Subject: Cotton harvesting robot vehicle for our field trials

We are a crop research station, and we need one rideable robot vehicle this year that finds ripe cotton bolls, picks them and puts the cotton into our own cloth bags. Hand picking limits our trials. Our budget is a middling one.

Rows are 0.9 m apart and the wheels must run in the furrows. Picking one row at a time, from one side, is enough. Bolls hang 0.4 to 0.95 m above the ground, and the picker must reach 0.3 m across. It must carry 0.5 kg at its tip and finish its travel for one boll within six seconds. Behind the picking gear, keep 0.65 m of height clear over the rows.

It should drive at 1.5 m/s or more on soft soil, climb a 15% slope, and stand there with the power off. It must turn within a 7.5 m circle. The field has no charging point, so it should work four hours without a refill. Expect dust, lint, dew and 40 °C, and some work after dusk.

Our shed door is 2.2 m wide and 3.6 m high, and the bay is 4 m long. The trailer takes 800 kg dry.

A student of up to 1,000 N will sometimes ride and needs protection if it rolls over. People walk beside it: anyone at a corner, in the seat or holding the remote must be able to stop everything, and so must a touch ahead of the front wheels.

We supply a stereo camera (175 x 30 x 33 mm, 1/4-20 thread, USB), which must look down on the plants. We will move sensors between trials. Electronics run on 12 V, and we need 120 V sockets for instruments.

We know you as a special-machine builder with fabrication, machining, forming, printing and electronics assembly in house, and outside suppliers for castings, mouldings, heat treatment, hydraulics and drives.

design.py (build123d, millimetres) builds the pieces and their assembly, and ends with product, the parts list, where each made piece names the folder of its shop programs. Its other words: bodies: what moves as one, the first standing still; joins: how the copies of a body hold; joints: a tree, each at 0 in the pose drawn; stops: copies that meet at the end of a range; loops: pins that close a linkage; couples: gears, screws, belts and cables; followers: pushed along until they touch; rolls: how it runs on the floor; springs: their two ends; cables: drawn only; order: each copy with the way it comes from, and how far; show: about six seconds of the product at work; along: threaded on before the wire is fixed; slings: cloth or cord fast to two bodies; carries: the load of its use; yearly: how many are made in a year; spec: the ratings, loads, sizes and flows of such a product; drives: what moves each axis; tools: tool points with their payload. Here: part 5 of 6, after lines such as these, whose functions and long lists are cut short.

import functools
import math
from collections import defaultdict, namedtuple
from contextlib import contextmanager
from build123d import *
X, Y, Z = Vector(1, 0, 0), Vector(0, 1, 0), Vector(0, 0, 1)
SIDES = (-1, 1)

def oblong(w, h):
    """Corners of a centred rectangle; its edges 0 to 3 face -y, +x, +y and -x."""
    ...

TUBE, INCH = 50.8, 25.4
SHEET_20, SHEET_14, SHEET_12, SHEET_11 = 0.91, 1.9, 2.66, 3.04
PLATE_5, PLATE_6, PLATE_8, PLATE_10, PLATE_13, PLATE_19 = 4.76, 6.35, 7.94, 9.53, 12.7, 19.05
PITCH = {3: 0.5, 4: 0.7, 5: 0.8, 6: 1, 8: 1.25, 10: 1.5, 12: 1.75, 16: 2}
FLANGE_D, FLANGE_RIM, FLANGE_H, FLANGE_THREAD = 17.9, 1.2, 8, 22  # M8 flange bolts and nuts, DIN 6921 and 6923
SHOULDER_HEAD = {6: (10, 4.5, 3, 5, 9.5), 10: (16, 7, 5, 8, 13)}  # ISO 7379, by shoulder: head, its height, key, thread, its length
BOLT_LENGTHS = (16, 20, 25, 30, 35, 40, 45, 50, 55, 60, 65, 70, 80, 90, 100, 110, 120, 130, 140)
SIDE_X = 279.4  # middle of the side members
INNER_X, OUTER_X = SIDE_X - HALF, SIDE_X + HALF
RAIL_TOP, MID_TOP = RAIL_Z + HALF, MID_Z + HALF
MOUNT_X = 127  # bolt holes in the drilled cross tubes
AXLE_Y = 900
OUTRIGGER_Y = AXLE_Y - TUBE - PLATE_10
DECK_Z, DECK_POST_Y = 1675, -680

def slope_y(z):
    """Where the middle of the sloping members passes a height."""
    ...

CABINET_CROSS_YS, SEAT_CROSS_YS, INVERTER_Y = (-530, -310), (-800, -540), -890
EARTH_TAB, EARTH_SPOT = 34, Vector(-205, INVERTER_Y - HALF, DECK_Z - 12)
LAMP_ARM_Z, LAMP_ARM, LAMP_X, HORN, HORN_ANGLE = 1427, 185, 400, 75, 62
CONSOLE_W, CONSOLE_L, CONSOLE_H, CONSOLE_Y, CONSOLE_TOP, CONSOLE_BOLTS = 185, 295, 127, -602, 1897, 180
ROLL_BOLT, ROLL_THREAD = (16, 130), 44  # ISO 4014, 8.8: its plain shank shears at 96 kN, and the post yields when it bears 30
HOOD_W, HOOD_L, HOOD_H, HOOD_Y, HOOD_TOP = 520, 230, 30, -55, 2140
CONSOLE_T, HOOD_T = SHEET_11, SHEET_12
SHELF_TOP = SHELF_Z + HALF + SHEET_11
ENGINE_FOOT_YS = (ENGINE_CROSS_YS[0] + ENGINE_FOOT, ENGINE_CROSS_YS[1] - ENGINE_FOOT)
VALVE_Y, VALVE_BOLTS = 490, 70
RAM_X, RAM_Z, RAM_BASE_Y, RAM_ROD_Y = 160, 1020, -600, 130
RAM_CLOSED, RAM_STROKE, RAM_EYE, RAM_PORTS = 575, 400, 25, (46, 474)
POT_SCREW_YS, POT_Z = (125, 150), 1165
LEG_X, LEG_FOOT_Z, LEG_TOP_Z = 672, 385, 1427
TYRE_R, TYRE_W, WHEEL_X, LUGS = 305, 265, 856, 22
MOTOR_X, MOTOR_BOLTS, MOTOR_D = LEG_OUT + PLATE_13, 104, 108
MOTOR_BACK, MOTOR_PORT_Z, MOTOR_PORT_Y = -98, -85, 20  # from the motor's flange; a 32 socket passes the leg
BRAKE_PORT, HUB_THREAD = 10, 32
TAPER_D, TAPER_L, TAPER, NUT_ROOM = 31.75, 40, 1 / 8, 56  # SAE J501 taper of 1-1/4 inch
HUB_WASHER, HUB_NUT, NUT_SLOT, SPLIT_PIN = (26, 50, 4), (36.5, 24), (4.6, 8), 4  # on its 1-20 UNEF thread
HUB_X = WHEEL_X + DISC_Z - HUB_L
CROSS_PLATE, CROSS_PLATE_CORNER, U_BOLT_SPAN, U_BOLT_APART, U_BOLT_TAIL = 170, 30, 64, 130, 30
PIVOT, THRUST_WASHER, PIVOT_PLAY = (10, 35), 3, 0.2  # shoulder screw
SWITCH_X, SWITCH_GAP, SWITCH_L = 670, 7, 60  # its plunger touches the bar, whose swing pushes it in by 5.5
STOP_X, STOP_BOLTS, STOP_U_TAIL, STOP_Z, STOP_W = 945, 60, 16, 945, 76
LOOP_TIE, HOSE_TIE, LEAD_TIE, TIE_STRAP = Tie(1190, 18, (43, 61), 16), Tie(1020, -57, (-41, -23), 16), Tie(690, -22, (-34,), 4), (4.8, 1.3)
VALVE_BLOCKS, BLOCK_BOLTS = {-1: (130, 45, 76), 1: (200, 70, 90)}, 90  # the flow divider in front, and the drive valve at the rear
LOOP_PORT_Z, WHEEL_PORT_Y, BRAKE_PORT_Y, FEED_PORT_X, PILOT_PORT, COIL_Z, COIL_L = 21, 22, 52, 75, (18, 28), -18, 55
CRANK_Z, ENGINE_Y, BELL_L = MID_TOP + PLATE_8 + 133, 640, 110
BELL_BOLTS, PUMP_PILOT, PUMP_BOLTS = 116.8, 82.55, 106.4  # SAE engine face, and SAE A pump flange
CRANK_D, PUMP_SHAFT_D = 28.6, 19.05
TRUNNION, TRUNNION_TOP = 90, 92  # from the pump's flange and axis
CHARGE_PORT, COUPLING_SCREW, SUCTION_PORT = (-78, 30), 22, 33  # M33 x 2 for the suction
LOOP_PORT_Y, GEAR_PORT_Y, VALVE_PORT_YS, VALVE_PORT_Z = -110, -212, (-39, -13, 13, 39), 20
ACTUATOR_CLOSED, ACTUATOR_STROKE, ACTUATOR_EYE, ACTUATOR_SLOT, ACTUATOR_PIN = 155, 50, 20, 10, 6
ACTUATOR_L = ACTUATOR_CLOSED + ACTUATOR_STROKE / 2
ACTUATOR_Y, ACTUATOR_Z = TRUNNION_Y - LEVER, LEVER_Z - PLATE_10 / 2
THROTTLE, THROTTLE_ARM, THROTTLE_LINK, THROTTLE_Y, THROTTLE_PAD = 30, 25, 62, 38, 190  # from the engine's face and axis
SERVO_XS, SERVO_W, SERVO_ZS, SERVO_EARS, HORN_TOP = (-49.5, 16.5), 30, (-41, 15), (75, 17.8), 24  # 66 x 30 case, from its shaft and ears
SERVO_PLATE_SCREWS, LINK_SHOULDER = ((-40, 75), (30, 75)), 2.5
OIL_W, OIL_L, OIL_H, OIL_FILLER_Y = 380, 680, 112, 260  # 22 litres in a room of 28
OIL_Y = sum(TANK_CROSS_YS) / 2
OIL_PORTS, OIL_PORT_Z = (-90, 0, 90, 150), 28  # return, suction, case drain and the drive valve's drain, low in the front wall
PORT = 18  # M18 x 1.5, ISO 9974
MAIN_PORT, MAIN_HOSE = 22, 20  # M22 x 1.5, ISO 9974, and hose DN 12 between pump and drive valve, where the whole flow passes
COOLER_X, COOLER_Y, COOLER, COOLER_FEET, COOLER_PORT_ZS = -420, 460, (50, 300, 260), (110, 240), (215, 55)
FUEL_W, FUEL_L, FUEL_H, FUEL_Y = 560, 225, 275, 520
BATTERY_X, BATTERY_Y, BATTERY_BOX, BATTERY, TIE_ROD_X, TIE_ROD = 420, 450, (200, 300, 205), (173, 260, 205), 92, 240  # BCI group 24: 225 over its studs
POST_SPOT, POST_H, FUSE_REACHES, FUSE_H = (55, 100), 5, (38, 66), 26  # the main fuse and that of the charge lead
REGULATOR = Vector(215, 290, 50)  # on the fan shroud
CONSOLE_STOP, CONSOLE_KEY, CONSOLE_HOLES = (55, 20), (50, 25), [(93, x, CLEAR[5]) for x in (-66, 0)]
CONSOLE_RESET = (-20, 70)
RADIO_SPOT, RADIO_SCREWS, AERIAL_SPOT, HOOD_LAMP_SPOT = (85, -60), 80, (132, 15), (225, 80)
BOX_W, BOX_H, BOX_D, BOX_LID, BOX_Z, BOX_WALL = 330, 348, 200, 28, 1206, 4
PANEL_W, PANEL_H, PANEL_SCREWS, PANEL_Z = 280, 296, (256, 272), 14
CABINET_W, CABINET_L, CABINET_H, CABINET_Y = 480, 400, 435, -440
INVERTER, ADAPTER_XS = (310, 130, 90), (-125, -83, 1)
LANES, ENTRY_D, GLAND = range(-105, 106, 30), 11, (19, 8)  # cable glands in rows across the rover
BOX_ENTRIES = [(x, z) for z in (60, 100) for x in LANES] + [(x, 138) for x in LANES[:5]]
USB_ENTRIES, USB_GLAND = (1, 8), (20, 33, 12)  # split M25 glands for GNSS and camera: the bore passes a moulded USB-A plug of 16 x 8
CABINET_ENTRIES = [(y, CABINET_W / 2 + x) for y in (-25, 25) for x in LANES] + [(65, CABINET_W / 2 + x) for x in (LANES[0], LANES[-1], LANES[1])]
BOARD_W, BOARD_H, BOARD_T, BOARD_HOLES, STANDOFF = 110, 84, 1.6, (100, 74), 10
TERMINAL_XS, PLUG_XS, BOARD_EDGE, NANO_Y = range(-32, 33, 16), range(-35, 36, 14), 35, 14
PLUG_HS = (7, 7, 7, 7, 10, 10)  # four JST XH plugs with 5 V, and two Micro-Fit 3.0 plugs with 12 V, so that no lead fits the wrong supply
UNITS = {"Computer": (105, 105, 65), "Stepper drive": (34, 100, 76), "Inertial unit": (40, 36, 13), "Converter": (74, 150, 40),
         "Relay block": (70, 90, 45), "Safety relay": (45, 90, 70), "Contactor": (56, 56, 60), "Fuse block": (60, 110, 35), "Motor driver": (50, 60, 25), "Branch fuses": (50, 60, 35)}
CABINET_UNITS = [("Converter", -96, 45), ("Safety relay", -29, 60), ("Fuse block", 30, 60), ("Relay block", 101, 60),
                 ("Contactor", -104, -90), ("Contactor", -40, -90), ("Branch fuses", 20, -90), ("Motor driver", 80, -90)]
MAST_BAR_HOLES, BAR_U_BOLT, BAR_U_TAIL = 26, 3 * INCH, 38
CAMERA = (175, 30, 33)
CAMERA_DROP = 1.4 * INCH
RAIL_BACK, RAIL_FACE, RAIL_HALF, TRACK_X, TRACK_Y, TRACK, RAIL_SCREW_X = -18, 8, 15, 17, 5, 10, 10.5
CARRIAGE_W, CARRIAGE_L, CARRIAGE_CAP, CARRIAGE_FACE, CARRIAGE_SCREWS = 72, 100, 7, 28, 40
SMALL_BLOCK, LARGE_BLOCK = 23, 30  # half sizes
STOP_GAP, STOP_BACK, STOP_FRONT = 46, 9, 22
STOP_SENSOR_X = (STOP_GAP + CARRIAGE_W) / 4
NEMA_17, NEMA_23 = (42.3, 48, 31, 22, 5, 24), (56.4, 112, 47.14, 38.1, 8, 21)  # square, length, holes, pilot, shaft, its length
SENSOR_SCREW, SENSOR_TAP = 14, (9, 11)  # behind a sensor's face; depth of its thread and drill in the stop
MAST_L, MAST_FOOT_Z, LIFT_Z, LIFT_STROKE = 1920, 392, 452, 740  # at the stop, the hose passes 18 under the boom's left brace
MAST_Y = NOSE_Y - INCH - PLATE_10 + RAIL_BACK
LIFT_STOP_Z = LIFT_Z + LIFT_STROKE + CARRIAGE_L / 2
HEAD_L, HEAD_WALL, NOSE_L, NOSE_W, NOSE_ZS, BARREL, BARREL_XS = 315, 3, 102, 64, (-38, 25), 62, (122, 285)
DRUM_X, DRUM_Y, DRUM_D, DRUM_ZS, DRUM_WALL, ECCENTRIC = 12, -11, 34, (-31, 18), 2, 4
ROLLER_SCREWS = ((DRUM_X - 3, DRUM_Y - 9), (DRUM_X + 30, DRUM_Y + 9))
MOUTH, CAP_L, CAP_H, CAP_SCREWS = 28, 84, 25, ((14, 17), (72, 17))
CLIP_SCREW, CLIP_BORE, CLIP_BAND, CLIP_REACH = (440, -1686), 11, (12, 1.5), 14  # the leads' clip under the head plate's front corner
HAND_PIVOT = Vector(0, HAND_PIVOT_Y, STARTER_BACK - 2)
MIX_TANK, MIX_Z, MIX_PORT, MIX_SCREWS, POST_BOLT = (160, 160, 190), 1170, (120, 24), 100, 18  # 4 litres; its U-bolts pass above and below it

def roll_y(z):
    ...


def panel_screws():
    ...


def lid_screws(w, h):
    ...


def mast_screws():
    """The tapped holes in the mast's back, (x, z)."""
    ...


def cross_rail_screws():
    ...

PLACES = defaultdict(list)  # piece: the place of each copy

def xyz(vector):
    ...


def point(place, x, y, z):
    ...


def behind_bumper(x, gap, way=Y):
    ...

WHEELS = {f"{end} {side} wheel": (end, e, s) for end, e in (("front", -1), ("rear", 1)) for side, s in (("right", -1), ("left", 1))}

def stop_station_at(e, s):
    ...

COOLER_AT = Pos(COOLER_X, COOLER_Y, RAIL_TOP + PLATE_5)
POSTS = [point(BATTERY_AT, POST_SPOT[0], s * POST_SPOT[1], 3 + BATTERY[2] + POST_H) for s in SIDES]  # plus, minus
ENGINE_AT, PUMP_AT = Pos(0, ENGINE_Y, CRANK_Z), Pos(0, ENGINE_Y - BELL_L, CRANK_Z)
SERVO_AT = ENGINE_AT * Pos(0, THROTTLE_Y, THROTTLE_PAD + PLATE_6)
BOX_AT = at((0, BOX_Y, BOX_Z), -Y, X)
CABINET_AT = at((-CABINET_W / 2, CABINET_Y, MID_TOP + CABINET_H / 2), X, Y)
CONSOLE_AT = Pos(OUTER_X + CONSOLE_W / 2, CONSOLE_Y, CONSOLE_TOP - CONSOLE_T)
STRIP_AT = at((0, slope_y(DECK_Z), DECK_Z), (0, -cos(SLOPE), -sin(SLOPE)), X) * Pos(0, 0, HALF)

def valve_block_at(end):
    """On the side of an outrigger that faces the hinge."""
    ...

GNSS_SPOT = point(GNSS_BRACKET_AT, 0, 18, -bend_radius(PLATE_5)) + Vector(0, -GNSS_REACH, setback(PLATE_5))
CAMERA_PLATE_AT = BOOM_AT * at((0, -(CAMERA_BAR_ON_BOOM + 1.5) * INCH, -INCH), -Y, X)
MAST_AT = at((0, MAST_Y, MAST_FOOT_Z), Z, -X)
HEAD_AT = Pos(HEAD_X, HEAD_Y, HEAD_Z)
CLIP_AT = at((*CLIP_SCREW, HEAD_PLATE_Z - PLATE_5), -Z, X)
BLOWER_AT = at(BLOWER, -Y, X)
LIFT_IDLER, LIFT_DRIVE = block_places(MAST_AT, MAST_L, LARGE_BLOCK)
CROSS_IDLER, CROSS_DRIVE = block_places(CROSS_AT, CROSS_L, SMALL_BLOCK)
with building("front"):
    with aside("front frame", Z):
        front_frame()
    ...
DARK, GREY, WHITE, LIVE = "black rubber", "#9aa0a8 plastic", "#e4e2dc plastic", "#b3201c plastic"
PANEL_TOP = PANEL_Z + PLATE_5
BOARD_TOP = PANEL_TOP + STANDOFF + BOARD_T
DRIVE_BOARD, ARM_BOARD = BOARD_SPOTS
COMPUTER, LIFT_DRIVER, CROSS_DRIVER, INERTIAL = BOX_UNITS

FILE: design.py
CONVERTER, SAFETY, FUSES, RELAYS, KEY_CONTACTOR, CONTACTOR, BRANCHES, BRIDGE = CABINET_UNITS
LANE_Z = 975  # leads run aft at this height, over the cross tubes and under the ram beam


def lead(d, finish, *way):
    """A cable through points; a body's name says what carries the points after it."""
    body, stops = "front", []
    for item in way:
        if isinstance(item, str):
            body = item
        else:
            stops.append((body, Vector(item)))
    chords = [(b - a) / math.sqrt((b - a).length) for (_, a), (_, b) in zip(stops, stops[1:])]
    headings = [(a + b).normalized() for a, b in zip(chords[:1] + chords, chords + chords[-1:])]
    return {"d": d, "finish": finish, "through": [[body, xyz(spot), xyz(ahead)] for (body, spot), ahead in zip(stops, headings)]}


def terminal(unit, offset=0):
    """A point on a unit's terminal strip, and one that the lead leaves by."""
    name, x, y = unit
    _, h, deep = UNITS[name]
    spot = Vector(x + offset, y - h / 2 + 10, PANEL_TOP + deep + 9)
    return [spot, spot + Vector(0, -4, 22)]


def board_terminal(board, k):
    spot = Vector(board[0] + TERMINAL_XS[k], board[1] - BOARD_EDGE - 4.6, BOARD_TOP + 4)
    return [spot, spot + Vector(0, -20, 2)]


def board_plug(board, k):
    spot = Vector(board[0] + PLUG_XS[k], board[1] + BOARD_EDGE, BOARD_TOP + PLUG_HS[k])
    return [spot, spot + Vector(0, -2, 30)]


def board_usb(board):
    spot = Vector(board[0] - BOARD_W / 2 + 3, board[1] + NANO_Y, BOARD_TOP + 6)
    return [spot, spot + Vector(-14, 0, 4), spot + Vector(-18, 8, 50)]


def link(d, box, start, end):
    """A short lead between two terminals in one box."""
    crown = (start[-1] + end[-1]) / 2
    crown = Vector(crown.X, crown.Y, max(start[-1].Z, end[-1].Z) + 24)
    return lead(d, DARK, *(point(box, *spot) for spot in (*start, crown, *end[::-1])))


def way_out(box, floor, entry, start):
    """From a terminal out through an entry in the floor of its box."""
    gate = Vector(entry[0], floor, entry[1])
    middle = (start[-1] + gate + Y * 22) / 2
    middle = Vector(middle.X, middle.Y, max(middle.Z, start[-1].Z + 16))
    return [point(box, *spot) for spot in (*start, middle, gate + Y * 22, gate + Y * 2, gate - Y * 18)]


def from_box(k, start):
    return way_out(BOX_AT, -BOX_H / 2, BOX_ENTRIES[k], start)


def from_cabinet(k, start):
    return way_out(CABINET_AT, -CABINET_H / 2, CABINET_ENTRIES[k], start)


def aft(x):
    """From under the front box to under the cabinet."""
    return [(x, -1140, LANE_Z), (x, -1000, LANE_Z - 5), (x, -680, LANE_Z)]


def forward(x):
    """From under the cabinet, over the ram beam."""
    return [(x, -520, 1068), (x, -680, 1062)]


def belly(x, sag):
    """A slack loop under the hinge, long enough for full lock."""
    return [(x, -330, 905), (x, -200, sag + 40), (x, 0, sag), "rear", (x, 200, sag + 40), (x, 310, 905)]


def to_station(e, s):
    box = stop_station_at(e, s)
    y = e * (OUTRIGGER_Y - 60)
    return [(s * 200, y - e * 60, 860), (s * 400, y, 880), (s * LEG_X, y, 905), (s * 840, y + e * 25, 955), point(box, -s * 60, 0, 24), point(box, -s * 34, 0, 24), point(box, -s * 11, 0, 24) + Z * 8]


def down_leg(e, s, y, x=590):
    return [(s * (x - 5), e * AXLE_Y + y, 690), (s * x, e * AXLE_Y + y, 520)]


def up_leg(e, s, k):
    """The length that a hose keeps in hand for a raised frame lies in a loop behind the leg's top."""
    behind, apart = e * AXLE_Y + LOOP_TIE.ys[k > 0], 9 * k
    rise = [(s * 470, apart - 780, 858), (s * 558, apart - 785, 945), (s * 640, behind + 20, 1070)] if e < 0 else [
        (s * 420, 800 + apart, 838 + apart), (s * 540, 905 + apart, 832 + apart), (s * 618, behind + 22, 890), (s * 655, behind + 16, 1040)]
    loop = [(s * (LEG_X + LOOP_TIE.x), behind, LOOP_TIE.z), (s * 700, behind, 1330), (s * 632, behind, 1400), (s * 562, behind, 1330), (s * 578, behind - 5, 1190)]
    return [*rise, *loop, (s * (LEG_X + HOSE_TIE.x), e * (AXLE_Y - HOSE_TIE.ys[k * e < 0]), HOSE_TIE.z), (s * 612, e * (AXLE_Y + 34) + apart, 860)]


def block_port(end, x, z):
    """Into a port on the face of a valve block."""
    deep = VALVE_BLOCKS[end][1]
    return [point(valve_block_at(end), -end * x, deep + gap, z) for gap in (50, -8)]


def wheel_hose(body, e, s, k):
    middle, half = point(valve_block_at(e), 0, WHEEL_PORT_Y, k * LOOP_PORT_Z), VALVE_BLOCKS[e][0] / 2
    port = Vector(s * (MOTOR_X + MOTOR_PORT_Z), e * AXLE_Y + k * MOTOR_PORT_Y, TYRE_R + MOTOR_D / 2 - 10)
    return lead(16, DARK, body, middle + X * s * (half - 8), middle + X * s * (half + 45), (s * 280, middle.Y - e * 5, 852 + 14 * k), *up_leg(e, s, k), *down_leg(e, s, k * MOTOR_PORT_Y), port + Z * 65, port)


def brake_hose(s):
    """From the drive valve to a rear motor's brake."""
    start, port = point(valve_block_at(1), -s * (VALVE_BLOCKS[1][0] / 2 - 6), BRAKE_PORT_Y, 0), Vector(s * (MOTOR_X + MOTOR_PORT_Z), AXLE_Y + s * (MOTOR_D / 2 - 6), TYRE_R)
    return lead(9, DARK, "rear", start, start + X * s * 40, (s * 260, 762, 835), (s * 400, 815, 805), (s * 570, AXLE_Y + s * 48, 790),
                (s * 592, AXLE_Y + s * 60, 680), (s * 590, AXLE_Y + s * 75, 540), (port.X - s * 8, AXLE_Y + s * 88, 410), port + Vector(0, s * 46, 35), port + Y * s * 20, port)


def pump_port(s, y, half=77):
    return [point(PUMP_AT, s * (half - 8), y, -25 * (half > 50)), point(PUMP_AT, s * (half + 22), y, -25 * (half > 50) - 2)]


def loop_hose(s):
    """One side of the closed loop, from the pump to the drive valve."""
    return lead(MAIN_HOSE, DARK, "rear", *pump_port(s, LOOP_PORT_Y), (s * 138, 420, 1225), (s * 157, 420, 1170), (s * 124, 410, 970), (s * 115, 435, 900), (s * 100, 505, 876),
                *block_port(1, s * FEED_PORT_X, LOOP_PORT_Z))


def front_axle_hose(s):
    """On from the drive valve, under the hinge, to the flow divider."""
    end = block_port(-1, 0, s * LOOP_PORT_Z)
    return lead(16, DARK, "rear", *block_port(1, s * FEED_PORT_X, -LOOP_PORT_Z)[::-1], (s * 110, 480, 815), (s * 130, 220, 775), "front", (s * 130, 0, 750), (s * 120, -250, 790), (s * 45, -560, end[0].Z - 25), *end)


def cooler_port(k):
    spot = point(COOLER_AT, COOLER[0] / 2 - 3, 20 - COOLER[1] / 2, COOLER_PORT_ZS[k])
    return [spot, spot + X * 36]


def bumper_lead(s):
    """Each of the switch's two contacts lies in series with one of the stop button over its wheel."""
    tail, box = point(behind_bumper(s * SWITCH_X, SWITCH_GAP), 0, 0, SWITCH_L), stop_station_at(-1, s)
    return lead(4, DARK, tail, tail + Y * 25, (s * 652, -1250, 570), (s * 640, -1100, 582), (s * 640, -975, 590), (s * (LEG_X + LEAD_TIE.x), LEAD_TIE.ys[0] - AXLE_Y, LEAD_TIE.z), (s * 680, -948, 790), (s * 770, -925, 885), (s * 830, -850, 962),
                point(box, -s * 60, 0, 30), point(box, -s * 34, 0, 29.5), point(box, -s * 11, 0, 38))


def steering_hose(k):
    """The valve's work ports are crossed over: each feeds the base of one ram and the rod side of the other."""
    s, ram_port = ((1, 1), (-1, 0), (1, 0), (-1, 1))[k]
    y = RAM_BASE_Y + RAM_PORTS[ram_port]
    valve = Vector(INNER_X + 6, VALVE_Y + VALVE_PORT_YS[k], MID_TOP + VALVE_PORT_Z)
    loop = [valve, valve - X * 25, (215 - 14 * k, valve.Y - 45, 1175 + 6 * k), (225 - 16 * k, 250, 1230 + 8 * k), (120 + s * 120 - 8 * k, 60, 1325 + 8 * k)]
    down = [(s * 236, -100 - 28 * (1 - ram_port), 1270), (s * 240, -110 - 28 * (1 - ram_port), 1110)]
    end = [(s * 240, -122, 1045)] if ram_port else [(s * 228, -205, 1025), (s * 242, -420, RAM_Z), (s * 242, y + 25, RAM_Z)]
    return lead(12, DARK, "rear", *loop, "front", *down, "left ram" if s > 0 else "right ram", *end, (s * (RAM_X + 55), y, RAM_Z), (s * (RAM_X + 29), y, RAM_Z))


def oil_port(k):
    spot = Vector(OIL_PORTS[k], OIL_Y - OIL_L / 2 - 5, RAIL_TOP + SHEET_12 + OIL_PORT_Z)
    return [spot - Y * 60, spot - Y * 20, spot]


def rail_port(s, end):
    spot = Vector(s * SIDE_X, VALVE_Y + end * 48, MID_TOP + VALVE_PORT_Z)
    return [spot, spot + Y * end * 32]


def to_cross_slide(k, start, shift, seat):
    """Up to the lamp arm, and down to the suction hose, to whose outer side the lead is tied as far as its middle: so it goes round the nose with the hose.
    From there a free loop hangs to the clip on the head plate's front corner, 160 ahead of the mast bars; seat is its place in that clip."""
    x, clip = LANES[k - len(LANES)], point(CLIP_AT, CLIP_REACH, 0, CLIP_BORE / 2 + CLIP_BAND[1]) + Z * seat
    to_arm = [(x + 20, -1265, 980), (150, -1290, 985 + shift), (186, -1280 - shift, 1060), (186, -1290 - shift, 1380), (190, -1380, 1470 + shift), (235, -1398, 1478 + shift), (300, -1395, 1450 + shift),
              (420, -1375, 1452 + shift), (480 + shift, -1400, 1400), (492 + shift, -1425, 1270)]
    on_hose = [(494, -1478 - shift, 1100), (500, -1524 - shift, 930), (505, -1562 - shift, 785)]
    loop = [(588 + shift, -1650, 460), (576 + shift, -1690, 365), (530, -1724 - shift, 328), (474, -1730 - shift, 330 + seat)]
    return [*from_box(k, start), *to_arm, *on_hose, "cross", *loop, *(clip + Y * y for y in (-16, 0, 14))]


def to_hood(lane, x):
    return [(lane, -210, 1062), (x - 60, -150, 1060), (x, -150, 1130), (x, -165, 1650), (x, -165, 1760), (x, -110, 1980)]


def cabinet_to_hood(k, start, x):
    lane = LANES[k - len(LANES)]
    return [*from_cabinet(k, start), (lane, -370, 1062), *to_hood(lane, x)]


def from_adapter(k):
    return [point(STRIP_AT, ADAPTER_XS[k], y, 55) for y in (-80, -56)]


def cabinet_to_lamp(k, s):
    y = slope_y(LAMP_ARM_Z) + 35
    return lead(6, DARK, *from_cabinet(k, terminal(RELAYS, s * 8)), *forward(LANES[k]), (s * 200, -800, 1100), (s * 270, -1080, 1330), (s * 340, -1220, 1375), (s * LAMP_X, y + 30, 1360), (s * LAMP_X, y, 1360))


PLUS, MINUS = (post + Z * 15 for post in POSTS)
FUSED, CHARGE_FUSED = (POSTS[0] + Vector(0, reach, FUSE_H) for reach in FUSE_REACHES)
STARTER, ENGINE_EARTH, CHARGE = point(ENGINE_AT, 165, 70, -40), point(ENGINE_AT, 135, 40, -75), point(ENGINE_AT, *(REGULATOR - Y * 25))
LIFT_LEADS = [(-14, MAST_Y + 27, 2200), (-14, MAST_Y + 27, 2100), (-14, MAST_Y + 27, 1560), (-14, MAST_Y + 28, 1480), (-62, -1486, 1370), (-70, -1484, 1280), (-70, -1484, 1060)]
CAMERA_LEAD = point(CAMERA_PLATE_AT, -CAMERA[0] / 2, -CAMERA_DROP, SHEET_11 + CAMERA[2] / 2)
GNSS_WAY = [(-270, -160, 1680), (-290, -250, 1900), (-296, roll_y(2300) + 34, 2300), (-296, roll_y(2600) + 38, 2600), (-296, -85, 2740), (-296, -230, 2855), (-294, -440, 3005), (-250, -520, 3112),
            GNSS_SPOT + Vector(-120, 10, 55)]
NOSE_LEAD = point(HEAD_AT, CAP_L, DRUM_Y, NOSE_ZS[1] + 11)
UPPER_LIMIT = point(MAST_AT, STOP_SENSOR_X, STOP_FRONT + 2, LIFT_STOP_Z - MAST_FOOT_Z + SENSOR_SCREW + 8)
SOLENOIDS = [Vector(SIDE_X, VALVE_Y + s * 65, MID_TOP + 112) for s in SIDES]

HOSES = [
    *(wheel_hose(body, e, s, k) for body, e, s in WHEELS.values() for k in SIDES),
    *(hose(s) for hose in (loop_hose, front_axle_hose) for s in SIDES),
    *(steering_hose(k) for k in range(4)),
    *(brake_hose(s) for s in SIDES),
    lead(12, DARK, "rear", point(PUMP_AT, -56, *CHARGE_PORT), point(PUMP_AT, -100, *CHARGE_PORT), (-165, 448, 1220), (-170, 440, 1000), (-155, 445, 895), (-120, 530, 845), (-45, 610, 868), *block_port(1, -PILOT_PORT[0], PILOT_PORT[1])),  # charge
    lead(12, DARK, "rear", *block_port(1, *PILOT_PORT)[::-1], (45, 610, 868), (120, 530, 845), (155, 455, 870), (165, 415, 945), *oil_port(3)),  # flushed oil and the brakes' oil, to the tank
    lead(32, DARK, "rear", point(PUMP_AT, 0, GEAR_PORT_Y, -42), point(PUMP_AT, 0, GEAR_PORT_Y, -70), (0, 322, 1120), (0, 375, 1020), *oil_port(1)),  # suction, bore 25
    lead(16, DARK, "rear", point(PUMP_AT, 0, -TRUNNION, -54), point(PUMP_AT, 0, -TRUNNION, -100), (55, 420, 1080), (86, 425, 1010), *oil_port(2)),  # case drain
    lead(16, DARK, "rear", *pump_port(1, GEAR_PORT_Y, 42), (170, 305, 1290), (268, 320, 1220), (SIDE_X, 365, 1162), *rail_port(1, -1)[::-1]),  # steering pressure
    lead(16, DARK, "rear", *rail_port(1, 1), (225, 612, 1152), (0, 600, 1120), (-225, 612, 1152), *rail_port(-1, 1)[::-1]),  # valve to filter
    lead(16, DARK, "rear", *rail_port(-1, -1), (-312, 385, 1160), (-335, 345, 1170), *cooler_port(0)[::-1]),  # filter to cooler
    lead(16, DARK, "rear", *cooler_port(1), (-200, 345, 1015), (-105, 400, 998), *oil_port(0)),  # cooler to tank
    lead(9, DARK, "rear", (FUEL_W / 2 + 14, FUEL_Y + 70, SHELF_TOP + 40), (325, 620, 1612), (290, 680, 1605), (140, 690, 1560), (45, 700, 1520), point(ENGINE_AT, 30, 90, 240)),  # fuel
    lead(6, DARK, *((OUTER_X + PLATE_5 + MIX_PORT[0], DECK_POST_Y - MIX_TANK[1] / 2 - y, MIX_Z + MIX_PORT[1]) for y in (14, 45)), (455, -900, 1155),
         point(BLOWER_AT, 20, -83, -200), point(BLOWER_AT, 20, -83, -172)),  # two-stroke mix, to the blower's small tank
]

POWER_LEADS = [
    lead(10, LIVE, "rear", PLUS, PLUS + Z * 40, (400, 430, 1300), (240, 600, 1298), STARTER - Y * 45, STARTER),
    lead(10, DARK, "rear", MINUS, MINUS + Z * 35, (380, 630, 1225), (210, 665, 1195), ENGINE_EARTH + X * 30, ENGINE_EARTH),
    lead(9, LIVE, *from_cabinet(15, terminal(KEY_CONTACTOR, 18)), *belly(105, 800), (140, 280, 1050), (230, 280, 1190), (410, 290, 1240), FUSED + Vector(-12, -16, 28), FUSED),
    lead(9, DARK, *from_cabinet(14, terminal(FUSES, 8)), *belly(85, 800), (120, 265, 1050), (220, 262, 1190), (390, 280, 1260), (465, 480, 1245), MINUS),
    lead(9, DARK, *from_cabinet(13, terminal(RELAYS, 20)), *belly(60, 800), (150, 380, 980), (175, 480, 1090), (170, 620, 1235), STARTER + Vector(0, -40, 20), STARTER + Z * 20),  # start and kill
    lead(7, LIVE, "rear", CHARGE, CHARGE + Vector(6, -45, 0), (236, 720, 1326), (275, 600, 1326), (420, 470, 1305), CHARGE_FUSED + Vector(-6, 8, 45), CHARGE_FUSED),  # charge, 6 mm2
    lead(7, DARK, *from_cabinet(10, terminal(BRIDGE)), *belly(-45, 800), (-55, 275, 1050), (-58, 262, 1250), "actuator", (-45, 305, ACTUATOR_Z - 15), (102 - ACTUATOR_L, ACTUATOR_Y - 38, ACTUATOR_Z)),
    lead(9, DARK, *from_cabinet(3, terminal(FUSES, -20)), *forward(-15), (-15, -740, 1120), (20, -760, 1480), (40, -790, 1592), (40, INVERTER_Y + INVERTER[1] / 2, 1599)),
    lead(8, WHITE, (INVERTER[0] / 2, INVERTER_Y, 1605), (190, -900, 1608), (215, -1000, 1612), point(STRIP_AT, 195, 0, 24), point(STRIP_AT, 160, 0, 19)),
    lead(5, "#5aa02c plastic", (-INVERTER[0] / 2, -925, 1622), (-180, -930, 1622), EARTH_SPOT + Vector(0, 14 - EARTH_TAB, -22), EARTH_SPOT + Vector(0, 14 - EARTH_TAB, -4)),  # earth
    lead(5, DARK, *from_cabinet(17, terminal(RELAYS, 14)), (150, -400, 1062), (205, -520, 1068), (205, -700, 1068), (260, -800, 1110), (370, -880, 1180), point(BLOWER_AT, -30, -30, -245), point(BLOWER_AT, -20, -28, -215)),  # blower's ignition
    lead(6, DARK, *(point(BLOWER_AT, *spot) for spot in ((46, 178, -149), (50, 178, -180), (56, 168, -220), (52, 148, -240)))),  # its plug lead

    lead(4, DARK, "blower throttle", point(BLOWER_AT, *(HAND_PIVOT + Vector(-12, 13, -2))),
         "front", *(point(BLOWER_AT, *spot) for spot in ((-55, 48, -268), (-92, 52, -245), (-102, 62, -195), (-102, 66, -150)))),  # Bowden cable to its carburettor
    lead(4, DARK, *from_box(16, terminal(COMPUTER, -25)), (-135, -1290, 992), (-184, -1322, 1030), (-186, -1275, 1150), (-170, -1200, 1470), (-95, -1040, 1530), *from_adapter(1)),  # 5 V
    lead(4, DARK, *from_adapter(0)[::-1], (-190, -1020, 1560), (-225, -850, 1615), (-225, -300, 1620), (-250, -160, 1625), *(Vector(spot) + X * 6 for spot in GNSS_WAY), GNSS_SPOT + Vector(-70, 4, 62)),  # 12 V for the GNSS
    lead(4, GREY, *from_box(9, terminal(COMPUTER, 30)), (-90, -1265, 985), (-178, -1315, 1015), (-185, -1280, 1150), (-150, -1200, 1470), (-10, -1040, 1530), *from_adapter(2)),  # 19 V
    lead(8, DARK, *from_box(4, terminal(LIFT_DRIVER, -8)), *aft(15), (15, -520, 1000), *from_cabinet(4, terminal(CONVERTER, 20))[::-1]),  # 48 V
    lead(9, DARK, *from_box(2, board_terminal(DRIVE_BOARD, 0)), *aft(-45), (-45, -520, 1000), *from_cabinet(2, terminal(BRANCHES, -18))[::-1]),  # switched 12 V
    lead(9, DARK, *from_cabinet(5, terminal(SAFETY, 0)), *forward(45), (150, -735, 1150), (215, -745, 1480), (310, -735, 1560), (385, -640, 1610), (415, -585, 1720),
         point(CONSOLE_AT, CONSOLE_STOP[0] - 25, CONSOLE_STOP[1], -50), point(CONSOLE_AT, CONSOLE_STOP[0] - 11, CONSOLE_STOP[1], -30)),  # console
    lead(5, DARK, point(CONSOLE_AT, CONSOLE_STOP[0] - 11, CONSOLE_STOP[1], -30), point(CONSOLE_AT, 20, 22, -40), point(CONSOLE_AT, CONSOLE_W / 2 - 34, CONSOLE_KEY[1], -53)),  # key switch
    lead(4, DARK, *(point(CONSOLE_AT, *spot) for spot in ((CONSOLE_STOP[0] - 11, CONSOLE_STOP[1], -34), (20, 38, -52), (-8, 62, -56), (*CONSOLE_RESET, CONSOLE_T - 40)))),  # reset button
    cabinet_to_lamp(1, -1),
    cabinet_to_lamp(6, 1),
    lead(6, DARK, *cabinet_to_hood(12, terminal(RELAYS, -20), 192), (225, -40, 2070), (280, -50, 2110), (268, -50, 2175), (235, -30, 2195), (230, -10, 2195)),  # hood lamp
    lead(6, DARK, *cabinet_to_hood(11, terminal(SAFETY, 16), 180)[:-1], (130, -130, 1880), (100, -115, 1930), (100, -115, HOOD_TOP - HOOD_T - 175)),  # radio stop
    *(lead(6, DARK, *from_cabinet(k, terminal(SAFETY, s * 6)), (LANES[k], -490, 1020), (s * 130, -580, 920), *to_station(-1, s)) for k, s in ((0, -1), (7, 1))),
    *(lead(6, DARK, *from_cabinet(k, terminal(SAFETY, s * 11)), (LANES[k - 8], -390, 1020), *belly(s * 92, 825)[:-1], (s * 160, 450, 850), *to_station(1, s)) for k, s in ((8, -1), (9, 1))),
    *(bumper_lead(s) for s in SIDES),
    lead(6, DARK, *from_cabinet(18, terminal(BRANCHES, 10)), (-75, -365, 1020), *belly(-75, 800), (-130, 300, 990), (-260, 275, 1030), (-420, 280, 1040), (-505, 340, 1070),
         point(COOLER_AT, -105, -40, COOLER[2] / 2), point(COOLER_AT, -COOLER[0] / 2 - 65, -20, COOLER[2] / 2)),  # cooler's fan
]

SIGNAL_LEADS = [
    *(lead(5, DARK, *from_box(k, board_plug(DRIVE_BOARD, k > 0)), (s * 108, -1165, 970), (s * 160, -1140, 900), (s * 300, -950, 835), (s * 470, -885, 800), *down_leg(-1, s, 0, 575),
           (s * 611, -AXLE_Y, 405), (s * (MOTOR_X + MOTOR_BACK - 5), -AXLE_Y, TYRE_R + 34)) for k, s in ((0, -1), (7, 1))),  # wheel encoders
    lead(5, DARK, *from_box(3, board_plug(DRIVE_BOARD, 2)), *aft(-15), *belly(-15, 780), (-10, 275, 1080), (0, 215, 1175), (0, 90, 1185), (0, 20, POT_Z + 8)),  # steering angle
    lead(4, DARK, *from_box(18, board_plug(DRIVE_BOARD, 2)), (-56, -1240, 972), *aft(-60), *belly(-60, 780), (-75, 275, 1050), (-120, 250, 1250), "actuator", (29 - ACTUATOR_L, ACTUATOR_Y - 88, ACTUATOR_Z - 10),
         (29 - ACTUATOR_L, ACTUATOR_Y - 60, ACTUATOR_Z)),  # swash angle
    lead(5, DARK, *from_box(19, board_terminal(DRIVE_BOARD, 4)), (-4, -1240, 972), *aft(0), *belly(12, 780)[:-1], (6, 480, 835), point(valve_block_at(1), 0, VALVE_BLOCKS[1][1] + COIL_L + 35, COIL_Z),
         point(valve_block_at(1), 0, VALVE_BLOCKS[1][1] + COIL_L, COIL_Z)),  # drive valve
    lead(4, DARK, *from_box(20, board_plug(DRIVE_BOARD, 5)), (26, -1240, 972), *aft(30), (32, -480, 990), (60, -330, 1045), *to_hood(70, 168)[:-1], (110, -138, 1880), (75, -115, 1930),
         (75, -115, HOOD_TOP - HOOD_T - 175)),  # radio's sticks
    lead(7, DARK, *from_box(5, board_terminal(DRIVE_BOARD, 1)), *aft(45), *belly(45, 780), (170, 330, 1020), (235, 345, 1160), (250, 370, 1280), SOLENOIDS[0] + Z * 35, SOLENOIDS[0]),
    lead(6, DARK, "rear", SOLENOIDS[0] + Y * 8, SOLENOIDS[0] + Vector(0, 20, 28), SOLENOIDS[1] + Vector(0, -12, 28), SOLENOIDS[1]),
    lead(5, DARK, *from_box(6, board_plug(DRIVE_BOARD, 4)), *aft(75), *belly(72, 780), (100, 268, 1060), (110, 270, 1330), (110, 480, 1420), (20, 600, 1425),
         point(SERVO_AT, -10, -45, -32), point(SERVO_AT, -10, -SERVO_W / 2, -32)),  # throttle
    lead(7, DARK, *from_box(17, board_terminal(DRIVE_BOARD, 3)), (-80, -1240, 972), *aft(-90), (-95, -480, 985), (-105, -385, 1040), *from_cabinet(16, terminal(RELAYS, -14))[::-1]),  # relays and H-bridge
    lead(6, DARK, *from_box(USB_ENTRIES[0], terminal(COMPUTER, -35)), *aft(-75), (-120, -400, 975), (-215, -200, 975), (-262, -150, 1060), *GNSS_WAY, GNSS_SPOT + Vector(-70, 12, 62)),  # GNSS
    lead(4, DARK, *from_box(USB_ENTRIES[1], terminal(COMPUTER, -15)), (-112, -1262, 990), (-175, -1325, 1030), (-195, -1300, 1180), (-195, -1290, 1400), (-194, -1500, 1470), (-185, -1740, 1518),
         (-140, -1845, 1500), CAMERA_LEAD - X * 18, CAMERA_LEAD),  # camera
    lead(8, DARK, *from_box(10, terminal(LIFT_DRIVER, 6)), (-48, -1270, 985), (-66, -1420, 985), *LIFT_LEADS[::-1], (-30, MAST_Y + 27, 2280), (-85, MAST_Y + 38, LIFT_DRIVE.position.Z - 15), point(LIFT_DRIVE, 0, 0, 95) + Y * NEMA_23[0] / 2),  # lift motor
    lead(5, DARK, *from_box(11, board_terminal(ARM_BOARD, 1)), (-18, -1270, 985), (-55, -1420, 985), *(Vector(spot) + X * 9 for spot in LIFT_LEADS[::-1]), (-30, MAST_Y + 36, 2275), (-130, MAST_Y + 42, LIFT_DRIVE.position.Z - 15),
         point(LIFT_DRIVE, 0, 0, 146) + Y * 26),  # brake
    lead(4, DARK, *from_box(12, board_plug(ARM_BOARD, 4)), (12, -1270, 985), (-44, -1420, 985), (-56, -1476, 1060), (-56, -1476, 1320), (-58, -1520, 1358), (-40, -1568, 1325), UPPER_LIMIT + Z * 22, UPPER_LIMIT),  # upper lift limit
    lead(4, DARK, UPPER_LIMIT, UPPER_LIMIT + Vector(-4, 0, 22), (-45, -1566, 1322), (-62, -1520, 1352), (-52, -1482, 1318), (-52, -1482, 1050), (-52, -1484, 985),
         (-40, -1516, 950), (-8, -1524, 850), (-8, -1524, 470), (-45, -1528, 430), (-48, -1545, 365),
         (-18, -1578, 352), (0, -1578, 370)),  # on to the lower one
    lead(7, GREY, *to_cross_slide(13, terminal(CROSS_DRIVER, 6), 0, -2), (470, -1640, 334), (486, -1606, 348), (468, -1582, 364), point(CROSS_DRIVE, NEMA_17[0] / 2, 0, 52)),  # cross motor
    lead(4, WHITE, *to_cross_slide(14, board_plug(ARM_BOARD, 5), 9, 3.3), (456, -1648, 343), (460, -1630, 368), (444, -1630, 398), point(CROSS_DRIVE, -1, -SMALL_BLOCK - 2, 0)),  # cross limits
    lead(4, DARK, "cross", point(CROSS_DRIVE, -1, -SMALL_BLOCK - 2, 0), (412, -1646, 401), (410, -1662, 390), (404, -1662, 368), (386, -1658, 357), (340, -1655, 356), (0, -1655, 356), (-60, -1657, 357), (-92, -1658, 378), (-97, -1642, 401),
         point(CROSS_IDLER, -1, -SMALL_BLOCK - 2, 0)),  # on to the other one
    lead(6, DARK, *from_box(15, board_terminal(ARM_BOARD, 2)), (112, -1262, 990), (190, -1320, 1010), (320, -1330, 1150), (400, -1420, 1230), (440, -1508, 1150), (450, -1568, 950), (454, -1600, 780),
         "cross", (442, -1702, 545), (400, -1731, 478), (300, -1726, 392), (185, -1726, 376), (50, -1724, 370), NOSE_LEAD + X * 14, NOSE_LEAD, NOSE_LEAD - X * 7),  # tine motor
]

LINKS = [
    link(5, BOX_AT, board_terminal(DRIVE_BOARD, 0), board_terminal(ARM_BOARD, 0)),
    # Cores that leave their lead's sheath for a second terminal: steering coil, lamp relays, H-bridge, key contactor
    *(link(4, BOX_AT, board_terminal(DRIVE_BOARD, k), end) for k, end in ((1, board_terminal(DRIVE_BOARD, 2)), (3, board_terminal(ARM_BOARD, 3)), (3, board_terminal(ARM_BOARD, 4)),
                                                                         (3, board_plug(DRIVE_BOARD, 3)))),
    link(4, CABINET_AT, terminal(RELAYS, -14), terminal(BRIDGE, -15)),
    link(4, CABINET_AT, terminal(SAFETY), terminal(KEY_CONTACTOR)),
    # The fuse block's live bus hangs on the key contactor's battery side, and its fuse feeds the key's core in the console's lead
    link(7, CABINET_AT, terminal(KEY_CONTACTOR, 18), terminal(FUSES, 14)),
    link(4, CABINET_AT, terminal(FUSES, 24), terminal(SAFETY)),
    # The safety relay's supply, its output to the stop contactor with the mirror contact's return, and its output to both ignition relays
    *(link(4, CABINET_AT, terminal(SAFETY, offset), end) for offset, end in ((14, terminal(FUSES, -14)), (-14, terminal(CONTACTOR)), (8, terminal(RELAYS, -26)))),
    link(6, BOX_AT, terminal(LIFT_DRIVER, -8), terminal(CROSS_DRIVER, -8)),
    *(link(4, BOX_AT, board_plug(ARM_BOARD, k), terminal(driver)) for k, driver in enumerate((LIFT_DRIVER, CROSS_DRIVER))),
    *(link(4, BOX_AT, terminal(COMPUTER, offset), end) for offset, end in ((0, board_usb(DRIVE_BOARD)), (15, board_usb(ARM_BOARD)), (42, terminal(INERTIAL)))),
    *(link(7, CABINET_AT, start, end) for start, end in (
        (terminal(KEY_CONTACTOR, -18), terminal(FUSES, 20)), (terminal(FUSES, -8), terminal(CONTACTOR, -18)), (terminal(FUSES), terminal(RELAYS)), (terminal(CONTACTOR, 20), terminal(BRANCHES)),
        (terminal(BRANCHES, -9), terminal(CONVERTER, -20)), (terminal(BRANCHES, 18), terminal(BRIDGE, 15)))),
]

RED, BLACK, ZINC, ALU, ORANGE = "#c22533 paint", "black paint", "zinc steel", "aluminium", "#f47a1f plastic"
MILD, STRUCTURAL, BAR_ALU = "mild steel S235", "structural steel S355", "aluminium 6061-T6"


def made(material, finish, *names):
    return {name: {"folder": name.lower().replace(" ", "_"), "material": material, "finish": finish} for name in names}


def bought(title, material, finish, grams, *threads, **more):
    return {"bought": title, "material": material, "finish": finish, "grams": grams, **({"threads": list(threads)} if threads else {}), **more}


def thread(d, start, way, length, pitch=None, male=False):
    return {"male": male, "d": d, "pitch": pitch or PITCH[d], "from": xyz(start), "to": xyz(Vector(start) + way * length)}


def enclosure_threads(w, h, deep):
    return [thread(5, (x, y, PANEL_Z), -Z, 10) for x, y in panel_screws()] + [thread(5, (x, y, deep), -Z, 16) for x, y in lid_screws(w, h)]


WHEEL_MOTOR = "orbital wheel motor 200 cm3, 175 bar, taper shaft 31.75 with key, tail shaft"
BRAKED_MOTOR = "orbital wheel motor 200 cm3, 175 bar, taper shaft 31.75 with key, spring brake 650 N m lifted by 10 bar"
WHEEL = "wheel: lugged tubeless tyre 24 x 10-12 on a steel rim, five holes on 114.3"
RAM = "welded steering cylinder, bore 40, rod 25, stroke 400, side ports, bushed eyes 20 H7, 180 bar"
ENGINE = "V-twin petrol engine 624 cm3, 15 kW at 3600 rpm, silencer, 12 V starter and 25 A alternator, shaft 28.6"
PUMP = "tandem pump: variable axial piston 14 cm3 with charge pump and relief valves, gear pump 6 cm3, SAE A"
ACTUATOR = "linear servo actuator with feedback, 12 V 3 A, 500 N, 16 mm/s, 50 stroke, end switches, slotted eyes 6 H7"
SERVO = "servo 12 V, 66 x 30, 2.4 N m, with aluminium horn"
ENCODER = "through-bore quadrature encoder 5 V, 1024 lines, push-on hub for a 10 shaft"
POT = "sealed rotary potentiometer 24 mm, 10k linear, D shaft 6, M8"
STATION = "stop station in a cream box with a yellow lid, 68 x 68 x 68, mushroom button, 2 NC"
BUMPER_SWITCH = "plunger limit switch M12 x 1, 60 long, 2 NC dry contacts with positive opening, 24 V 1 A, open at 2.5 of 6 travel, IP67"
LAMP = "halogen work lamp 12 V 35 W"
CARRIAGE = "linear guide carriage 72 x 100 with polymer liners and load rollers, end caps, belt clamp and tension screw"
LIFT_MOTOR = "NEMA stepper motor 23, 56 x 112, D shaft 8, 3 N m, 4.2 A, with 12 V spring brake 2 N m"
CROSS_MOTOR = "NEMA stepper motor 17, 42 x 48, D shaft 5, 0.55 N m, 2 A"
IDLER_BEARING = "sealed ball bearing 688-2RS, 8 x 16 x 5"
ROLLER_MOTOR = "worm gear motor 12 V 160 rpm, 0.15 N m, 46 x 32, shaft 6 mm"
BLOWER_ENGINE = "two-stroke petrol engine 26 cm3, 0.75 kW, limited to 9000 rpm by its ignition, with cover, tank with hose inlet and unvented cap, recoil starter and a hand throttle with friction brake and stop"
UNEF = INCH / 20
SHAFT_THREAD, ARM_THREAD = thread(INCH, (0, 0, HUB_X - MOTOR_X + TAPER_L - 2), Z, HUB_THREAD, UNEF, True), thread(3, (0, -THROTTLE_ARM, 0), -Z, 4)
RAIL_FOOT = [thread(8, (0, s * VALVE_BOLTS / 2, 0), Z, 18) for s in SIDES]

PIECES = {
    **made(STRUCTURAL, RED, "Front rail", "Nose post", "Slope", "Top rail", "Deck rail", "Deck post", "Top post", "Front mid rail", "Cross tube", "Drilled cross tube", "Outrigger",
           "Blower arm", "Rear rail", "Hinge post", "Rear mid rail", "Shelf post", "Rear brace", "Shelf rail", "Actuator post", "Leg", "Cross plate", "Engine cross tube"),
    **made(MILD, RED, "End plate", "Tie down", "Lamp arm", "Lamp horn", "Hood stay", "Hood", "Crush sleeve", "Roll sleeve", "Earth tab", "Fork plate", "Tongue plate", "Ram lug", "Hinge boss",
           "Shelf", "Heat shield", "Battery tray", "Actuator lug", "Leg cap", "Motor plate", "Motor guard", "Stop bracket", "Console",
           "Oil floor", "Oil tank", "Oil front", "Oil back", "Oil port", "Tank boss", "Cooler tray", "Engine bearer", "Cross gusset", "Peg plate", "Foot peg", "Mix plate"),
    **made(MILD, "steel", "Suction pipe"),
    **made(MILD, "#c9394f paint", "Fender", "Fender rib"),
    **made(MILD, BLACK, "Guard foot", "Guard arm", "Guard gusset", "Guard tab", "Bumper bar", "Bumper wing"),
    **made(STRUCTURAL, BLACK, "Tool bar"),
    **made(STRUCTURAL, "dark grey paint", "Roll post", "Roll horn", "Roll beam", "Roll stub"),
    **made(MILD, "dark grey paint", "Roll stay", "Roll tab", "GNSS bracket"),
    **made(MILD, ZINC, *(f"Perforated {count}" for count in (5, 11, 21, 26, 27, 29, 31, 35)), "Boom strap", "Cleat", "Pot bracket", "Swash lever", "Throttle link", "Hold down",
           "Box tie", "Tie spacer", "Pin bracket", "Pin boss"),
    **made("steel C45", "blackened steel", "Hub"),
    **made("steel C45", "ground steel", "Hinge pin", "Ram pin"),
    **made(BAR_ALU, ALU, "Bumper sleeve", "Strut spacer", "Idler spacer", "Idler block", "Cross block", "Lift block", "Arm bracket", "Arm gusset", "Lift stop",
           "Mast plate", "Mast foot plate", "Head plate", "Camera plate", "Servo plate", "Box panel", "Cabinet panel"),
    **made("PA12", ORANGE, "Upper shell", "Lower shell", "Nose cap", "Front volute", "Rear volute", "Inlet cover"),
    **made("PA12", "black plastic", "Drum", "Hose coupler", "Inlet adapter"),
    **made("stainless spring steel 301", "stainless steel", "Tine", "Bumper spring"),
    **made("brass C360", "brass", "Tine hub"),
    **made("pine", "pine", "Wood block"),
    **made("FR4", "green", "Controller board"),
    **{name: {"bought": f"{standard} {name.split()[-1]}"}
       for kind, standard in (("Bolt M", "ISO4017"), ("Screw M", "ISO4762"), ("Set screw M", "ISO4026"), ("Lock nut M", "ISO7040"), ("Tapping screw", "TAPPING")) for name in PLACES if name.startswith(kind)},
    **{name: bought(f"flange bolt M8 x {length}, DIN 6921, 8.8", "steel", ZINC, round(11 + 0.38 * length), thread(8, (0, 0, FLANGE_THREAD - length), -Z, FLANGE_THREAD, male=True))
       for length in BOLT_LENGTHS for name in [f"Flange bolt M8x{length}"] if name in PLACES},
    "Flange nut M8": bought("serrated flange nut M8, class 8, zinc plated, DIN 6923", "steel", ZINC, 8, thread(8, (0, 0, 0), Z, FLANGE_H)),
    "Roll bolt": bought("hexagon bolt M16 x 130 with plain shank, ISO 4014, 8.8", "steel", ZINC, 235, thread(ROLL_BOLT[0], (0, 0, ROLL_THREAD - ROLL_BOLT[1]), -Z, ROLL_THREAD, male=True)),
    "Hub nut": bought("slotted axle nut 1-20 UNEF, 36.5 across flats, SAE J501", "steel", ZINC, 85, thread(INCH, (0, 0, 0), Z, HUB_NUT[1], UNEF)),
    "Hub washer": bought("hardened washer 26 x 50 x 4", "steel", ZINC, 45),
    "Split pin": bought("split pin 4 x 50, ISO 1234", "mild steel", ZINC, 5, set=True),
    "Actuator screw": bought("shoulder screw 6 x 20, M5, ISO 7379", "steel", "blackened steel", 8, thread(5, (0, 0, -ACTUATOR_EYE), -Z, SHOULDER_HEAD[ACTUATOR_PIN][4], male=True)),
    "Pivot screw": bought("shoulder screw 10 x 35, M8, ISO 7379", "stainless steel", "stainless steel", 36, thread(8, (0, 0, -PIVOT[1]), -Z, SHOULDER_HEAD[PIVOT[0]][4], male=True)),
    "Thrust washer": bought("nylon washer 10.5 x 24 x 3", "PA6", "black plastic", 1.2),
    "Bumper washer": bought("large washer 8.4 x 24", "steel", ZINC, 6),
    "Bumper switch": bought(BUMPER_SWITCH, "brass", "nickel", 35, thread(12, (0, 0, 1), Z, SWITCH_L - 2, 1, True)),
    "Switch plunger": bought(BUMPER_SWITCH, "stainless steel", "stainless steel", 4),
    "Panel nut M12": bought("panel nut M12 x 1", "brass", "nickel", 4, thread(12, (0, 0, 0), Z, 4, 1)),
    "Tie rod": {"bought": f"ROD M6x{TIE_ROD}"},
    "Tine pin": bought("hardened and ground pin 4 h6 x 44, coned at one end", "stainless steel 420", "ground steel", 4),
    "Bearing inner": bought(IDLER_BEARING, "bearing steel 100Cr6", "steel", 1),
    "Bearing outer": bought(IDLER_BEARING, "bearing steel 100Cr6", "steel", 3),
    "Panel nut M8": bought("panel nut M8 x 0.75", "brass", "nickel", 1, thread(8, (0, 0, 0), Z, 2.5, 0.75)),
    "Panel nut M22": bought("panel nut M22 x 1", "PA6", "black plastic", 3, thread(22, (0, 0, 0), Z, 6, 1)),
    "Lever washer": bought("large washer 6.4 x 24", "steel", ZINC, 6),
    "Impeller washer": bought("large washer 8.4 x 24", "steel", ZINC, 6),
    "Standoff": bought("hexagon standoff M3 x 10, male and female", "brass", "brass", 2, thread(3, (0, 0, 0), -Z, 6, male=True), thread(3, (0, 0, STANDOFF), -Z, 7)),
    "Camera screw": bought("socket cap screw 1/4-20 x 3/8", "steel", ZINC, 4, thread(6.35, (0, 0, 0), -Z, 9.5, 1.27, True)),
    "Idler screw": bought("shoulder screw 8 x 16, M6", "steel", "blackened steel", 13, thread(6, (0, 0, -16), -Z, 9.5, male=True)),
    "Link screw": bought("shoulder screw 4 x 2.5, M3", "stainless steel", "stainless steel", 1.4, thread(3, (0, 0, -LINK_SHOULDER), -Z, 4, male=True)),
    "U-bolt": bought("square U-bolt M12 for 2 inch tube", "steel", ZINC, 200, *(thread(12, (s * U_BOLT_SPAN / 2, 0, -TUBE - U_BOLT_TAIL), Z, 36, male=True) for s in SIDES)),
    "Bar U-bolt": bought("square U-bolt M8, 3 inch centres", "steel", ZINC, 95, *(thread(8, (s * BAR_U_BOLT / 2, 0, -TUBE - BAR_U_TAIL), Z, 30, male=True) for s in SIDES)),
    "Stop U-bolt": bought("square U-bolt M8 for 2 inch tube", "steel", ZINC, 72, *(thread(8, (s * STOP_BOLTS / 2, 0, -TUBE - STOP_U_TAIL), Z, 25, male=True) for s in SIDES)),
    "Hinge bush": bought("flanged sintered bush 25 x 32 x 20, flange 39 x 3.5", "sintered bronze", "bronze", 52),
    "Ram barrel": bought(RAM, "steel", BLACK, 3700),
    "Ram rod": bought(RAM, "steel, hard chromed", "chrome", 2430),
    "Potentiometer": bought(POT, "steel", "black plastic", 20, thread(8, (0, 0, 0), -Z, 8, 0.75, True)),
    "Potentiometer shaft": bought(POT, "steel", "steel", 6),
    "Wheel motor": bought(WHEEL_MOTOR, "cast iron", BLACK, 10200, *(thread(3, (s * 16, 0, MOTOR_BACK), Z, 8) for s in SIDES)),
    "Wheel shaft": bought(WHEEL_MOTOR, "steel", "ground steel", 1100, SHAFT_THREAD),
    "Braked motor": bought(BRAKED_MOTOR, "cast iron", BLACK, 11500),
    "Braked shaft": bought(BRAKED_MOTOR, "steel", "ground steel", 1100, SHAFT_THREAD),
    "Wheel encoder": bought(ENCODER, "aluminium", ALU, 35),
    "Encoder hub": bought(ENCODER, "acetal", "black plastic", 2),
    "Rim": bought(WHEEL, "steel", "#dfe6f2 paint", 5200),
    "Tyre": bought(WHEEL, "rubber", "black rubber", 9500),
    "Tyre valve": bought(WHEEL, "rubber", "black rubber", 10),
    "Stop box": bought(STATION, "ABS", "#e6e2cf plastic", 85, *(thread(4, (s * 20, s * 15, 0), Z, 9) for s in SIDES)),
    "Stop gland": bought(STATION, "PA6", "black plastic", 5),
    "Stop lid": bought(STATION, "ABS", "#f2c21c plastic", 40),
    "Stop button": bought(STATION, "PA6", "#6e1a1c plastic", 45),
    "Console stop": bought("mushroom stop button for a 22 mm hole, 2 NC", "PA6", "#b01f24 plastic", 45, thread(22, (0, 0, 0), -Z, 40, 1, True)),
    "Reset button": bought("blue reset button for a 22 mm hole, spring return, 1 NO", "PA6", "#1f5fb4 plastic", 35, thread(22, (0, 0, 0), -Z, 40, 1, True)),
    "Key switch": bought("ignition key switch 12 V 20 A with hour meter plate", "zinc", "dark grey paint", 140, thread(22, (0, 0, 0), -Z, 34, 1, True)),
    "Engine": bought(ENGINE, "aluminium", "#1d1f21 paint", 43000, *(thread(10, (x, 0, z), Y, 22) for x, z in oblong(BELL_BOLTS, BELL_BOLTS)),
                     *(thread(8, (s * MOUNT_X, y - ENGINE_Y, -133), Z, 20) for s in SIDES for y in ENGINE_FOOT_YS), *(thread(5, (x, y, THROTTLE_PAD), -Z, 12) for x, y in SERVO_PLATE_SCREWS)),
    "Throttle lever": bought(ENGINE, "steel", ZINC, 30, ARM_THREAD),
    "Crankshaft": bought(ENGINE, "steel", "ground steel", 870),
    "Coupling": bought("jaw coupling 65 x 76, keyed bores 28.6 and 19.05", "steel", "steel", 1300,
                       *(thread(8, (0, s * COUPLING_SCREW, 32.5), -Z, 32.3 - 0.6 * d) for d, s in ((CRANK_D, 1), (PUMP_SHAFT_D, -1)))),
    "Bell housing": bought("pump adapter, SAE engine face to SAE A", "aluminium", RED, 2200, *(thread(10, (s * PUMP_BOLTS / 2, -BELL_L, 0), Y, 20) for s in SIDES)),
    "Pump": bought(PUMP, "cast iron", BLACK, 12500),
    "Pump shaft": bought(PUMP, "steel", "ground steel", 245),
    "Trunnion": bought(PUMP, "steel", "steel", 110, thread(6, (0, 0, -0.3), -Z, 15.7)),
    "Actuator": bought(ACTUATOR, "aluminium and zinc", ALU, 680),
    "Actuator rod": bought(ACTUATOR, "stainless steel", "chrome", 200),
    "Throttle servo": bought(SERVO, "PA6", "black plastic", 150),
    "Servo horn": bought(SERVO, "aluminium", ALU, 8, ARM_THREAD),
    "Steering valve": bought("solenoid valve 4/3 tandem centre (in neutral P to T, A and B shut), 12 V 2.5 A, on a subplate with a 70 bar relief, 100 bar cross-port reliefs "
                             "and a 7.5 l/min flow regulator", "cast iron", BLACK, 3400, *RAIL_FOOT),
    "Oil filter": bought("spin-on return filter 10 micron, with head", "steel", BLACK, 1200, *RAIL_FOOT),
    "Drive valve": bought("traction valve block 250 bar, 50 l/min: flow divider-combiners front to rear and left to right with slip orifices, loop flushing, brake valve and loop bypass "
                          "on one 12 V 1.3 A coil, hand pump for towing", "steel", "steel", 8800),
    "Flow divider": bought("flow divider-combiner block 250 bar, 25 l/min, 50:50 with slip orifice, ports M18 x 1.5", "steel", "steel", 3000),
    "Oil cooler": bought("oil cooler 100 W/K, 30 l/min, with bypass, thermostat and guarded fan 12 V 6 A", "aluminium", BLACK, 6000),
    "Drain plug": bought("magnetic screw plug DIN 908 M18 x 1.5 with sealing ring", "steel", ZINC, 32, thread(PORT, (0, 0, 0), -Z, 12, 1.5, True)),
    "Sight glass": bought("oil sight glass M18 x 1.5 with sealing ring", "brass", "brass", 30, thread(PORT, (0, 0, 0), -Z, 9, 1.5, True)),
    "Filler cap": bought("filler breather cap M33 x 2 with sealing ring", "PA6", "black plastic", 50, thread(SUCTION_PORT, (0, 0, 0), -Z, 16, 2, True)),
    "Fuel tank": bought("petrol tank 25 litres with vented cap, tap and M8 inserts", "HDPE", "#d23a48 plastic", 2800, *(thread(8, (s * MOUNT_X, 0, 0), Z, 11) for s in SIDES)),
    "Battery box": bought("battery box, group 24", "PP", "#d8304a plastic", 800),
    "Battery": bought("lead-acid battery 12 V 70 Ah, BCI group 24, with M8 studs", "PP and lead", "black plastic", 17000,
                      *(thread(8, (POST_SPOT[0], s * POST_SPOT[1], BATTERY[2] + POST_H), Z, 15, male=True) for s in SIDES)),
    "Terminal fuse": bought("twin battery terminal fuse, 80 A and 40 A on one bar, with covers", "copper", "#b3201c plastic", 140),
    "Seat": bought("high-back tractor seat for a rider of 1000 N, vinyl over foam on a steel pan with runners and a retracting lap belt", "steel", "#20242e plastic", 9000,
                   *(thread(8, (s * MOUNT_X, y, 0), Z, 20) for s in SIDES for y in SEAT_CROSS_YS)),
    "Radio receiver": bought("radio remote receiver 12 V with two stop contacts and a serial output for its two sticks", "PA6", "#e07b12 plastic", 900, *(thread(5, (s * RADIO_SCREWS / 2, 0, 0), Z, 12) for s in SIDES)),
    "Aerial": bought("whip aerial on an M8 stud", "glass fibre", "grey plastic", 90, thread(8, (0, 0, 0), -Z, 14, male=True)),
    "GNSS receiver": bought("RTK GNSS receiver with antenna and inertial unit, 12 V 3 W", "PC", "white plastic", 700, thread(8, (0, 0, 0), Z, 20)),
    "Lamp": bought(LAMP, "steel", "#3a3b3d paint", 280, thread(8, (0, 0, 0), -Z, 18)),
    "Lamp lens": bought(LAMP, "glass", "chrome", 90),
    "Socket strip": bought("socket strip, six outlets, 120 V 15 A, with breaker", "ABS", "#e8e6de plastic", 450, *(thread(8, (s * MOUNT_X, 0, 0), Z, 18) for s in SIDES)),
    "Plug adapter": bought("plug-in supply 120 V, 65 W, output set from 5 to 19 V", "ABS", "black plastic", 160),
    "Front box": bought("polycarbonate enclosure 330 x 348 x 200 with 19 cable glands and two split glands M25", "PC", "#aeb8c8 plastic", 2300, *enclosure_threads(BOX_W, BOX_H, BOX_D - BOX_LID)),
    "Front lid": bought("gasketed lid for the enclosure 330 x 348", "PC", "#aeb8c8 plastic", 750),
    "Cabinet": bought("steel cabinet 400 x 435 x 480 with cable glands", "steel", "#b4b8ba paint", 13500, *enclosure_threads(CABINET_L, CABINET_H, CABINET_W - 4),
                      *(thread(8, (y - CABINET_Y, -CABINET_H / 2, CABINET_W / 2 + s * MOUNT_X), Y, 12) for s in SIDES for y in CABINET_CROSS_YS)),
    "Cabinet door": bought("gasketed door for the cabinet 400 x 435", "steel", "#b4b8ba paint", 2300),  # a folded pan, drawn solid
    "Computer": bought("embedded computer 19 V 30 W, 105 x 105 x 65", "aluminium", "dark grey paint", 1500),
    "Stepper drive": bought("microstepping drive 24 to 65 V, 7.5 A", "aluminium", BLACK, 300),
    "Inertial unit": bought("inertial unit, USB 5 V", "ABS", "black plastic", 25),
    "Converter": bought("DC converter 12 V to 48 V, 5 A", "aluminium", ALU, 650),
    "Inverter": bought("inverter 12 V to 120 V, 300 W, with fuse, earth-leakage breaker and earth lug", "aluminium", BLACK, 2600, *(thread(8, (s * MOUNT_X, 0, 0), -Z, 18) for s in SIDES)),
    "Relay block": bought("relay block, five 12 V 30 A changeover relays", "PBT", "black plastic", 220),
    "Safety relay": bought("safety relay for vehicles, 8 to 32 V 3 W, two channels, latching with monitored manual reset, 3 NO 6 A", "PBT", "#f2c21c plastic", 230),
    "Contactor": bought("contactor 80 A with coil driver and mirror contact, control input 12 V 20 mA", "PBT", "black plastic", 300),
    "Fuse block": bought("fuse block, 12 blade fuses on two separate buses, with a negative bar, 100 A", "PBT", "black plastic", 200),
    "Branch fuses": bought("fuse block, 4 blade fuses, 65 A", "PBT", "black plastic", 70),
    "Motor driver": bought("H-bridge motor driver 12 V, 10 A", "aluminium", BLACK, 80),
    "Stereo camera": bought("stereo camera 175 x 30 x 33, baseline 120, USB 5 V", "aluminium", ALU, 160, thread(6.35, (0, 0, 0), Z, 8, 1.27)),
    "Mast rail": bought("twin-track guide rail, hard anodised, 1920 long, tapped to order", "aluminium", ALU, 3500, *(thread(5, (x, RAIL_BACK, z), Y, 14) for x, z in mast_screws())),
    "Cross rail": bought("twin-track guide rail, hard anodised, 450 long, tapped to order", "aluminium", ALU, 850, *(thread(5, (x, RAIL_BACK, z), Y, 14) for x, z in cross_rail_screws())),
    "Carriage": bought(CARRIAGE, "aluminium", ALU, 390, *(thread(6, (x, CARRIAGE_FACE, z), -Y, 14) for x, z in oblong(CARRIAGE_SCREWS, CARRIAGE_SCREWS))),
    "Carriage cap": bought(CARRIAGE, "acetal", "black plastic", 16),
    "Liner": bought(CARRIAGE, "PTFE", "white plastic", 3),
    "Lift belt": bought("timing belt HTD 3M, 9 wide, steel cord, open, 4018 long", "rubber", "black rubber", 90, flexible=True),
    "Cross belt": bought("timing belt HTD 3M, 9 wide, steel cord, open, 1064 long", "rubber", "black rubber", 25, flexible=True),
    "Lift pulley": bought("motor pulley HTD 3M, 24 teeth, 9 mm belt, short hub, bore 8", "aluminium", ALU, 14, thread(4, (4, 0, 10.1), X, 4)),
    "Cross pulley": bought("motor pulley HTD 3M, 24 teeth, 9 mm belt, short hub, bore 5", "aluminium", ALU, 16, thread(4, (2.5, 0, 10.1), X, 5.5)),
    "Idler pulley": bought("idler pulley HTD 3M, 24 teeth, 9 mm belt, bore 16", "aluminium", ALU, 7),
    "Lift motor": bought(LIFT_MOTOR, "steel", BLACK, 1500),
    "Lift motor shaft": bought(LIFT_MOTOR, "stainless steel", "ground steel", 50),
    "Lift brake": bought(LIFT_MOTOR, "steel", "steel", 380),
    "Cross motor": bought(CROSS_MOTOR, "steel", "grey paint", 365, *(thread(3, (x, y, 0), -Z, 4.5) for x, y in oblong(NEMA_17[2], NEMA_17[2]))),
    "Cross motor shaft": bought(CROSS_MOTOR, "stainless steel", "ground steel", 10),
    "Limit sensor": bought("diffuse photoelectric limit sensor 12 V, 0 to 10 mm, NC", "PBT", "black plastic", 3),
    "Roller motor": bought(ROLLER_MOTOR, "zinc", "steel", 155, *(thread(3, (x - DRUM_X, y - DRUM_Y, 0), Z, 7) for x, y in ROLLER_SCREWS)),
    "Roller shaft": bought(ROLLER_MOTOR, "steel", "steel", 8),
    "Nose band": bought("worm-drive hose clip 60 to 80, 12 wide", "stainless steel", "stainless steel", 22, flexible=True),
